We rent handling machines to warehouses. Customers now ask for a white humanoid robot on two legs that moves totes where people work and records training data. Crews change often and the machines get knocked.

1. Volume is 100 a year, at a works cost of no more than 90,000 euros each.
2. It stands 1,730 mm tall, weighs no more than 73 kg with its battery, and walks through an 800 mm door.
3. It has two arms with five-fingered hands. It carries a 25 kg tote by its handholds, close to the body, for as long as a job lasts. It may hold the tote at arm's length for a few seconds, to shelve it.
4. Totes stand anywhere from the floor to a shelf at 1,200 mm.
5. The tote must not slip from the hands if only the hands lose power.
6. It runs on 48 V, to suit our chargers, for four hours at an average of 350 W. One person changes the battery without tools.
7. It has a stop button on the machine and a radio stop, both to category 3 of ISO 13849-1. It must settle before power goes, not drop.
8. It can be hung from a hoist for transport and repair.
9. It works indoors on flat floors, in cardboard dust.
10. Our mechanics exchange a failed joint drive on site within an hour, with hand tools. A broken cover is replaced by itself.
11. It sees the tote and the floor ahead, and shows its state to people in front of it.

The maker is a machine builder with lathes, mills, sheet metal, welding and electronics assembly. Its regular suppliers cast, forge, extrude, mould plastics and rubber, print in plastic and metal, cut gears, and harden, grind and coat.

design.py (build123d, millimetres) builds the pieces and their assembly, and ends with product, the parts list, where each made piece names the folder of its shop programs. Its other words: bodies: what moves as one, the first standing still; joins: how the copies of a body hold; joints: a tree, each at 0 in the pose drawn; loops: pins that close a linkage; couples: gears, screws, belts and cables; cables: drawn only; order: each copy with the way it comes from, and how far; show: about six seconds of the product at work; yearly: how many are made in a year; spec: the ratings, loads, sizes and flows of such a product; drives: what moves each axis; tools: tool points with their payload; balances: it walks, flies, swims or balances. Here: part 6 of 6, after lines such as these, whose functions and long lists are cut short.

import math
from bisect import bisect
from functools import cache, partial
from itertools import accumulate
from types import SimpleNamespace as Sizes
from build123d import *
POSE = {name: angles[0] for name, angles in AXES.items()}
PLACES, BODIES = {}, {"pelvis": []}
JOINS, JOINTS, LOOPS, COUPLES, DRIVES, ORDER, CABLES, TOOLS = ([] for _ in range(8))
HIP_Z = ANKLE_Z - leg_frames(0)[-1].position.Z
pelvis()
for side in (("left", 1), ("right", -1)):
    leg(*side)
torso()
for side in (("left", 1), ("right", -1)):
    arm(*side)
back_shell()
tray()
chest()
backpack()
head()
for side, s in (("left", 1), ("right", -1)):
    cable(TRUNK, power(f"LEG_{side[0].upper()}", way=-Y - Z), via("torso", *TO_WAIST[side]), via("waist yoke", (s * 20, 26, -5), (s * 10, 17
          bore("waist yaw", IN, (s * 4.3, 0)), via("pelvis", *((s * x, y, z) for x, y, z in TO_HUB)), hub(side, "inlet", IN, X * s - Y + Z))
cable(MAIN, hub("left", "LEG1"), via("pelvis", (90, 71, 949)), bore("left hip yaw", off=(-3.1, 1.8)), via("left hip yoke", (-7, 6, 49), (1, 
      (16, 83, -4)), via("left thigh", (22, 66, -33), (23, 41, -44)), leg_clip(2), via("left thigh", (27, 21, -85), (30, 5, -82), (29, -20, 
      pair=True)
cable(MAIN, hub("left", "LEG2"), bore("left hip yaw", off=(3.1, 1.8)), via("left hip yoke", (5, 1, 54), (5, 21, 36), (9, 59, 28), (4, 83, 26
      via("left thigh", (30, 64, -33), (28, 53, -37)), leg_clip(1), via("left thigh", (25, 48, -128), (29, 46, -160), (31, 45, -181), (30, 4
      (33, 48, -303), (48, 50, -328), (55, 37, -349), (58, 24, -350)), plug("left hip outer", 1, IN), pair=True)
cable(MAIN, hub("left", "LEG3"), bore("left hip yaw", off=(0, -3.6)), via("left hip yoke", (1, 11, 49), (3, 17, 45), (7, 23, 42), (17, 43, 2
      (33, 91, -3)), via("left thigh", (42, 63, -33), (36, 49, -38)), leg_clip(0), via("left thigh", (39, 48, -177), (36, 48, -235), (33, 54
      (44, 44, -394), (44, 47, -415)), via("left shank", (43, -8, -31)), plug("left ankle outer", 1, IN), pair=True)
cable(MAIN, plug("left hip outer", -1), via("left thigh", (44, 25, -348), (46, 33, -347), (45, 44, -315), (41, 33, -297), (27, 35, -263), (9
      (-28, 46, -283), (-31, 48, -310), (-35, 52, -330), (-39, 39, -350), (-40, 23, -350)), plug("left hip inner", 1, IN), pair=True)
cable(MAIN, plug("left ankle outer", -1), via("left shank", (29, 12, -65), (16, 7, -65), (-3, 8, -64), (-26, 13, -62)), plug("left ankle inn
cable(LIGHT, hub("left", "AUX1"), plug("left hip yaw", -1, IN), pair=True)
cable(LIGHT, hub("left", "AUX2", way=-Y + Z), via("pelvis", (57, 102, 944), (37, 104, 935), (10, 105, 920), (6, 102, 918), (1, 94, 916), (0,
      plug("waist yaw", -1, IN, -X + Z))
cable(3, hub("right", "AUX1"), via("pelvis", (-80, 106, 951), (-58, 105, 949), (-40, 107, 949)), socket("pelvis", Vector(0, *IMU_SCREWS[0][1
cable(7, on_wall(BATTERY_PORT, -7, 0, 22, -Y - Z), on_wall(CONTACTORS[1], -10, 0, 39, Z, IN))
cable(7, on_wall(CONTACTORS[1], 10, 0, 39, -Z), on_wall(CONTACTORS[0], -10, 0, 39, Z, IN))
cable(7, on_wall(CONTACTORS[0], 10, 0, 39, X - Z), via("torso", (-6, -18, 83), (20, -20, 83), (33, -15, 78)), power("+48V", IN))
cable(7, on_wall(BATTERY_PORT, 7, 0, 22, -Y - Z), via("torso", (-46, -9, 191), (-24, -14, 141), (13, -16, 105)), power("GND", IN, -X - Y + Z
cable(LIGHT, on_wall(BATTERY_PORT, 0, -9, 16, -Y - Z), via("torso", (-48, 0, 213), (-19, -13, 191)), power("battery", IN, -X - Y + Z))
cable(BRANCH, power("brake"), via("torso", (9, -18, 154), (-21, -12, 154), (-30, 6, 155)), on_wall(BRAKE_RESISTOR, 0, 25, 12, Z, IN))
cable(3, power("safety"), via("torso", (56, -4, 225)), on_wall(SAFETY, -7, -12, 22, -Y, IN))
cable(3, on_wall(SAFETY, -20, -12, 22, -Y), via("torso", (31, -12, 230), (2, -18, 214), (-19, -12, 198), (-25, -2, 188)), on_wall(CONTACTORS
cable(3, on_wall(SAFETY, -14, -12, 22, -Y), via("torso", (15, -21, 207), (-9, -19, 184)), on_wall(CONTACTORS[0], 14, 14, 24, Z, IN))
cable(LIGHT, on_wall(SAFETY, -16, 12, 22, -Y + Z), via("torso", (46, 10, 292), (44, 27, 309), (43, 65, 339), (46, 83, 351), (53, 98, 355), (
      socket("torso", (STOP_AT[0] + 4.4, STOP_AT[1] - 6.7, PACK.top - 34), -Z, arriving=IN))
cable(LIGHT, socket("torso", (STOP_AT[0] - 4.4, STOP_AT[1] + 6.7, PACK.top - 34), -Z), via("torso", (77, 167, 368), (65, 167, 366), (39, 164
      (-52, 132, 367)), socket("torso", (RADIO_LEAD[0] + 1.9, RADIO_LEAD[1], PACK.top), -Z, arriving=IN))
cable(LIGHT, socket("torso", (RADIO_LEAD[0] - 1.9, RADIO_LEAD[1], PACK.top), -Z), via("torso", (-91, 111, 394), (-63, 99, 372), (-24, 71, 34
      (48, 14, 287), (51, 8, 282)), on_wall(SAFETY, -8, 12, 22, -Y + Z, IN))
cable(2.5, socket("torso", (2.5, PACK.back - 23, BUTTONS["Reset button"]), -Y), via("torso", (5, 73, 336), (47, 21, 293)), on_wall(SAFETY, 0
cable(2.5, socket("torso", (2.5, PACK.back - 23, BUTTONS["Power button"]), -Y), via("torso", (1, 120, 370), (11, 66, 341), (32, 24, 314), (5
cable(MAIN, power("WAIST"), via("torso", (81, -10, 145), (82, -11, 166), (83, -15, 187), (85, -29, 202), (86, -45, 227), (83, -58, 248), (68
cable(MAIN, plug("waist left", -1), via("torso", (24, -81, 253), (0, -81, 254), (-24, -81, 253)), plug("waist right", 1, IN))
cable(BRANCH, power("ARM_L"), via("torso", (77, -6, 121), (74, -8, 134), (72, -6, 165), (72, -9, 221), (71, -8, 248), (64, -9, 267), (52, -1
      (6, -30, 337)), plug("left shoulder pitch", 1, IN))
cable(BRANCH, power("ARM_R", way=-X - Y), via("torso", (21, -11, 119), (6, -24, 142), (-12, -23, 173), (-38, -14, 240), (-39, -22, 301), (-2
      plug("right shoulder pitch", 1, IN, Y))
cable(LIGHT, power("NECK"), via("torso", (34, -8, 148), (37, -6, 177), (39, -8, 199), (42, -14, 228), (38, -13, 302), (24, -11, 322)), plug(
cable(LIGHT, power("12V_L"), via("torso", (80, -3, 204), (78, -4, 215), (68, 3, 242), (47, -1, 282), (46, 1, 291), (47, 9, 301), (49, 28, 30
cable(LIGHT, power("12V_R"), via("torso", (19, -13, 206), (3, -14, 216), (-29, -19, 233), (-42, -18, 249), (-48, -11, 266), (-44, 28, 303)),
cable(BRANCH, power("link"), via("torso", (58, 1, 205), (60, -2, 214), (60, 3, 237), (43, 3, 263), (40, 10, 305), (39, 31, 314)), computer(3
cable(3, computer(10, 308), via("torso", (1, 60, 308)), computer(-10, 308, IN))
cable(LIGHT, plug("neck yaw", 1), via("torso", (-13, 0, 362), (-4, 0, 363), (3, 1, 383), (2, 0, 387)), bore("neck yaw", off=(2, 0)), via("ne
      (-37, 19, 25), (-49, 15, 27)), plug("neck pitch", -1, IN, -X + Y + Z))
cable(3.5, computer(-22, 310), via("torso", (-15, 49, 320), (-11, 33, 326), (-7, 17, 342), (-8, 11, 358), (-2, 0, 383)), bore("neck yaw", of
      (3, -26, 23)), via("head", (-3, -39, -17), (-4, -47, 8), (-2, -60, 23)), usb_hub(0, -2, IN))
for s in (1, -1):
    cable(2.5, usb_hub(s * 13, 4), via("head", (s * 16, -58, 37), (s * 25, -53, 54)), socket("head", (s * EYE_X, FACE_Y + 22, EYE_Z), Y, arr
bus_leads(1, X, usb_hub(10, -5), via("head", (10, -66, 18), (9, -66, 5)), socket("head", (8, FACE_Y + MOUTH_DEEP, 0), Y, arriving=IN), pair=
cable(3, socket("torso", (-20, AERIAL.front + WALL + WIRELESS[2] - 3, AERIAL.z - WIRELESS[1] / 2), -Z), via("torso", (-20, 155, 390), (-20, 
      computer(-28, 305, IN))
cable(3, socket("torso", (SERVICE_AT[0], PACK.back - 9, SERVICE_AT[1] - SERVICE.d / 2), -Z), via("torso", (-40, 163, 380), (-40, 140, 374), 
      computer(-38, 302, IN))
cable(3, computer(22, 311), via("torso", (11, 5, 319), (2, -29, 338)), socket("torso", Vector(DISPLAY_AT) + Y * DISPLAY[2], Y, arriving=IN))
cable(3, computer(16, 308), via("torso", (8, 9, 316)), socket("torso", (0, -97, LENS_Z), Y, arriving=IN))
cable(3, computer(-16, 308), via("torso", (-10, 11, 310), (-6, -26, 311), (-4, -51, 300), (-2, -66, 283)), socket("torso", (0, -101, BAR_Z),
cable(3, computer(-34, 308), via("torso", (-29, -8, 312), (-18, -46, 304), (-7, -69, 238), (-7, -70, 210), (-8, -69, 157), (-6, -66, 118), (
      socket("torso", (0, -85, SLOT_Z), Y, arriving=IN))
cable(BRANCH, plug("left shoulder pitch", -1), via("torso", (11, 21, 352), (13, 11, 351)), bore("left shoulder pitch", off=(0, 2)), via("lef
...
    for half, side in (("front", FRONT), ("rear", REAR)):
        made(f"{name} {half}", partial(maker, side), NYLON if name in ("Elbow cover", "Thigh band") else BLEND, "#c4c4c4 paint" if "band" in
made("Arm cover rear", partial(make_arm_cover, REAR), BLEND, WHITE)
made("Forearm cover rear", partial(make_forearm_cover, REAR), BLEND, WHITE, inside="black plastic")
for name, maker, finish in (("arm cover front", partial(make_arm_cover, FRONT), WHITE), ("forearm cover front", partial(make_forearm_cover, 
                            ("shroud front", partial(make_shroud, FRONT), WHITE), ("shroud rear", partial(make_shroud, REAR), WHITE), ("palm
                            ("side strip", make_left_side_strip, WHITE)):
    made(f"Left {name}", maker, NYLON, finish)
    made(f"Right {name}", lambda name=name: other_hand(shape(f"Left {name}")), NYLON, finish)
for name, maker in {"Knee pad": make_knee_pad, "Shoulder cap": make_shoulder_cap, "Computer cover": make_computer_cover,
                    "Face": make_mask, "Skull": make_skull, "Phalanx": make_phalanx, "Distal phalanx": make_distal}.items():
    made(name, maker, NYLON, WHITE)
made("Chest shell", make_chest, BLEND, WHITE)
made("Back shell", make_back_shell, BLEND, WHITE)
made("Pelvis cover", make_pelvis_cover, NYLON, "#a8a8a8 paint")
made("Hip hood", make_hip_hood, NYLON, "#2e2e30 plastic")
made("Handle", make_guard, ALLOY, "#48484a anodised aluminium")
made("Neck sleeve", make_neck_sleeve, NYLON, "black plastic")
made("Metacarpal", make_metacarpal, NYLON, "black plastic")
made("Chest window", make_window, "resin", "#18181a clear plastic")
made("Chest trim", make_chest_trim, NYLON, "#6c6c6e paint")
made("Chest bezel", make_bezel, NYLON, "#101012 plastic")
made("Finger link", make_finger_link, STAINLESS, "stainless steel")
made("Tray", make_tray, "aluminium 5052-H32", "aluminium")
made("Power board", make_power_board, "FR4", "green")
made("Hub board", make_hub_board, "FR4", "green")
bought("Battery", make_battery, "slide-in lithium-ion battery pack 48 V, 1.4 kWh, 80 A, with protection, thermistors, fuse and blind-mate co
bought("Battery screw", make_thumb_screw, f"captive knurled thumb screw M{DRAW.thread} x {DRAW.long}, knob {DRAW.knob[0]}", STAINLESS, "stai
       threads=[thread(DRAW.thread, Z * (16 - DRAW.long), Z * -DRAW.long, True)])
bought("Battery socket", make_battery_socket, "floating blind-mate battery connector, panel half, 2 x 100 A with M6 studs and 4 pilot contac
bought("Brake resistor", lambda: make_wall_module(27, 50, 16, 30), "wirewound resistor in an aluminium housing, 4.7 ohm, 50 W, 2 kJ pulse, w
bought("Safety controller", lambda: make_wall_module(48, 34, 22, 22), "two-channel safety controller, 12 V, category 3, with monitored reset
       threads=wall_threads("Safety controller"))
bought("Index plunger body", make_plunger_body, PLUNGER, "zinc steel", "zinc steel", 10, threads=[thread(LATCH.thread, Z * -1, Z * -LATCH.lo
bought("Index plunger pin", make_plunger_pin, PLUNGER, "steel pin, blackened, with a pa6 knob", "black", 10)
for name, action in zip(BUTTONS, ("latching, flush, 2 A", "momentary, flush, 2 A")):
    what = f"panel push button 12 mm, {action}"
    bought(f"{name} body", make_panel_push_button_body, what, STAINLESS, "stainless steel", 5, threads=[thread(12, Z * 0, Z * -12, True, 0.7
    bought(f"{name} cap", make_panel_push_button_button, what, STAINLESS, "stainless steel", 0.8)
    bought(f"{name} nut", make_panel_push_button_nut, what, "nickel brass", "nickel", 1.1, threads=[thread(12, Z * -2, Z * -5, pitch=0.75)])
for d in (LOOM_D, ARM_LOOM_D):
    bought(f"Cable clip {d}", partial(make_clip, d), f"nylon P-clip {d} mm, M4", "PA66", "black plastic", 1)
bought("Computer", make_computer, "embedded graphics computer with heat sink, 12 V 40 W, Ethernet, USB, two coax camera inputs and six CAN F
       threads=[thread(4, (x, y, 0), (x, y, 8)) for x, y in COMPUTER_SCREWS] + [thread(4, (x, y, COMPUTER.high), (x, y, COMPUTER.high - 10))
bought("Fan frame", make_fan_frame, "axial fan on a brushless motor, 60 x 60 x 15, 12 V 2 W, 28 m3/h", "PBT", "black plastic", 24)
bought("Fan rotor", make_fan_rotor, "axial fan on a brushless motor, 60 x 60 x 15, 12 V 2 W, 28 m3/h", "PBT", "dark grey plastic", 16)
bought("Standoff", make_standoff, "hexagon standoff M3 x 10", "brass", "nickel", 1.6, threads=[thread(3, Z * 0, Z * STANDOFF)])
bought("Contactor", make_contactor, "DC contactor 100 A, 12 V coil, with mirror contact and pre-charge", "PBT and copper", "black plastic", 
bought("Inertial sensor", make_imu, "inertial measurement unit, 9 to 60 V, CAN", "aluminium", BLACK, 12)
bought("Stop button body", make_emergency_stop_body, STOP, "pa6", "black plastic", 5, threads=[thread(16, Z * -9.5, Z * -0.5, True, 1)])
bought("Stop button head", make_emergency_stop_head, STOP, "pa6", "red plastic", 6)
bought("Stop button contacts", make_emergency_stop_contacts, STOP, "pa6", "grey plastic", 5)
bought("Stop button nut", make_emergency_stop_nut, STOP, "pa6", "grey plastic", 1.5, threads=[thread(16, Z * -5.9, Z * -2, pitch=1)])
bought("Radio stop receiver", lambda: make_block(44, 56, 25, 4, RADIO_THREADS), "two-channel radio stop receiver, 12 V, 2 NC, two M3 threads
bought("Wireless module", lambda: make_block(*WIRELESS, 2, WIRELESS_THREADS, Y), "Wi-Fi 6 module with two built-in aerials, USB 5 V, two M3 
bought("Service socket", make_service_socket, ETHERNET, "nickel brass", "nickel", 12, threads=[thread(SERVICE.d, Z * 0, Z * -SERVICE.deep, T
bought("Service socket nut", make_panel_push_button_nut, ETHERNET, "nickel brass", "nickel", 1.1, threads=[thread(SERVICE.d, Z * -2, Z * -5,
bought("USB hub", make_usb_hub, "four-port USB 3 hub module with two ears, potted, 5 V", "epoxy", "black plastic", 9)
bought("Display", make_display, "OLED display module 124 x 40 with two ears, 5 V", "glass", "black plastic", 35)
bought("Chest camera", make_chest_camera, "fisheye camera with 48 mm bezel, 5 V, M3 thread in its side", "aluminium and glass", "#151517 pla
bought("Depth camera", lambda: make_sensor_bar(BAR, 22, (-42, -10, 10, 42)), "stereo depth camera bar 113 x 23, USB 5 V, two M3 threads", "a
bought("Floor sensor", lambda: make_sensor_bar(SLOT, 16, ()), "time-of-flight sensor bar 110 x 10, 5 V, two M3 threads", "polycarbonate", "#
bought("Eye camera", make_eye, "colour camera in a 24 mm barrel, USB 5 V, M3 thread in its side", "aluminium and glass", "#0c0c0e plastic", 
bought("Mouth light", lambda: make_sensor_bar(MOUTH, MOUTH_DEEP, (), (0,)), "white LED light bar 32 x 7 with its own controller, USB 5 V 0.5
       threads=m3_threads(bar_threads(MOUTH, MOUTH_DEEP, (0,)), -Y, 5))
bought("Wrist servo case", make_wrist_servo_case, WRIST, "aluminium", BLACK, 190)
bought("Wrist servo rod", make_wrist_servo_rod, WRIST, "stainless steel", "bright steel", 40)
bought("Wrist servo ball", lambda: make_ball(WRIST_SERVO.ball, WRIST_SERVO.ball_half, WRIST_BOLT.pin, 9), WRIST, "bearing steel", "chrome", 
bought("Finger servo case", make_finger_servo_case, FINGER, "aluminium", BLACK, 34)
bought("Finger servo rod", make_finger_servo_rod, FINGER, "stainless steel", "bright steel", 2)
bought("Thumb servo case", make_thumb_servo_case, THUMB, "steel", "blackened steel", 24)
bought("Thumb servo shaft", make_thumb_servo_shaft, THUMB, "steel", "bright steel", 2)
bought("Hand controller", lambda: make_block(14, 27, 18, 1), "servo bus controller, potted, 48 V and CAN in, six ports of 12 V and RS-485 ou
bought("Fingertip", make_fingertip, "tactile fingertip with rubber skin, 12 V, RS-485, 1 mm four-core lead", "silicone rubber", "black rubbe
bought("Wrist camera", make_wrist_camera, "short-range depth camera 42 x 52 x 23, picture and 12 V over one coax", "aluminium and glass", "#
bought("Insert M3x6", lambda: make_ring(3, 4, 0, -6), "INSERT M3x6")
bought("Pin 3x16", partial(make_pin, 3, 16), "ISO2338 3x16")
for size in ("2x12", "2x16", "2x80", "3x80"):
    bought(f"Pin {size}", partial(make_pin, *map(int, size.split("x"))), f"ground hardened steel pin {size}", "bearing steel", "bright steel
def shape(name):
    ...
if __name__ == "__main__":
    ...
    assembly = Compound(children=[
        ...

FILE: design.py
        *[at * shape("Head frame") for at in PLACES["Head frame"]],  # Head frame
        *[at * shape("Skull") for at in PLACES["Skull"]],  # Skull
        *[at * shape("Left ear") for at in PLACES["Left ear"]],  # Left ear
        *[at * shape("Right ear") for at in PLACES["Right ear"]],  # Right ear
        *[at * shape("Face") for at in PLACES["Face"]],  # Face
        *[at * shape("Eye camera") for at in PLACES["Eye camera"]],  # Eye camera
        *[at * shape("Mouth light") for at in PLACES["Mouth light"]],  # Mouth light
        *[at * shape("USB hub") for at in PLACES["USB hub"]],  # USB hub
    ])


def posture(seconds, *parts):
    """A move to these angles, counted from the straight posture; a name without a side holds for both. Other axes stay where they are."""
    angles, move = {name: angle for part in parts for name, angle in part.items()}, {}
    for drive in DRIVES:
        name = drive["joint"]
        kind = name.removeprefix("left ").removeprefix("right ")
        if name in angles or kind in angles:
            move[name] = round(angles.get(name, angles.get(kind)) - POSE.get(kind, 0), 1)
    return {"move": move, "seconds": seconds}


LEG = ("hip yaw", "hip pitch", "knee", "ankle pitch", "hip roll", "ankle roll")


def leg_at(side, *angles):
    """Without angles: as it stands."""
    return {f"{side} {name}": angle for name, angle in zip(LEG, angles or (POSE[name] for name in LEG))}


GRIP = {"index": 55, "middle": 55, "ring": 55, "little": 55, "thumb": 20, "thumb turn": -25}
SHOW = [posture(1.1, {"shoulder pitch": 48, "shoulder roll": 20, "arm twist": 0, "forearm twist": -15, "wrist pitch": -10, "neck pitch": 22, "waist pitch": 16}),
        posture(0.6, {"shoulder roll": POSE["shoulder roll"], "wrist yaw": 10}, GRIP),
        posture(1.0, {"shoulder pitch": 20, "elbow": 78, "neck pitch": 0, "waist pitch": 0}),
        posture(0.9, leg_at("left", 10, 52, 85, -25, 7, 7)),
        posture(1.0, leg_at("left"), leg_at("right", 10, 52, 85, -25, 7, 7), {"neck yaw": 35}),
        posture(1.5, leg_at("right"), {"shoulder pitch": 48, "waist yaw": 55, "waist roll": -4, "neck yaw": POSE["neck yaw"]})]

product = {
    "name": "Apollo bipedal humanoid robot", "yearly": 100, "pieces": {name: PIECES[name] for name in PLACES}, "bodies": BODIES, "joins": JOINS, "joints": JOINTS,
    "loops": LOOPS, "couples": COUPLES, "drives": DRIVES, "tools": TOOLS, "cables": CABLES, "order": ORDER, "balances": True, "show": SHOW,
    "spec": {"grams": 73000, "size": [None, None, 1730], "volts": 48, "watts": 350, "run_hours": 4},
}
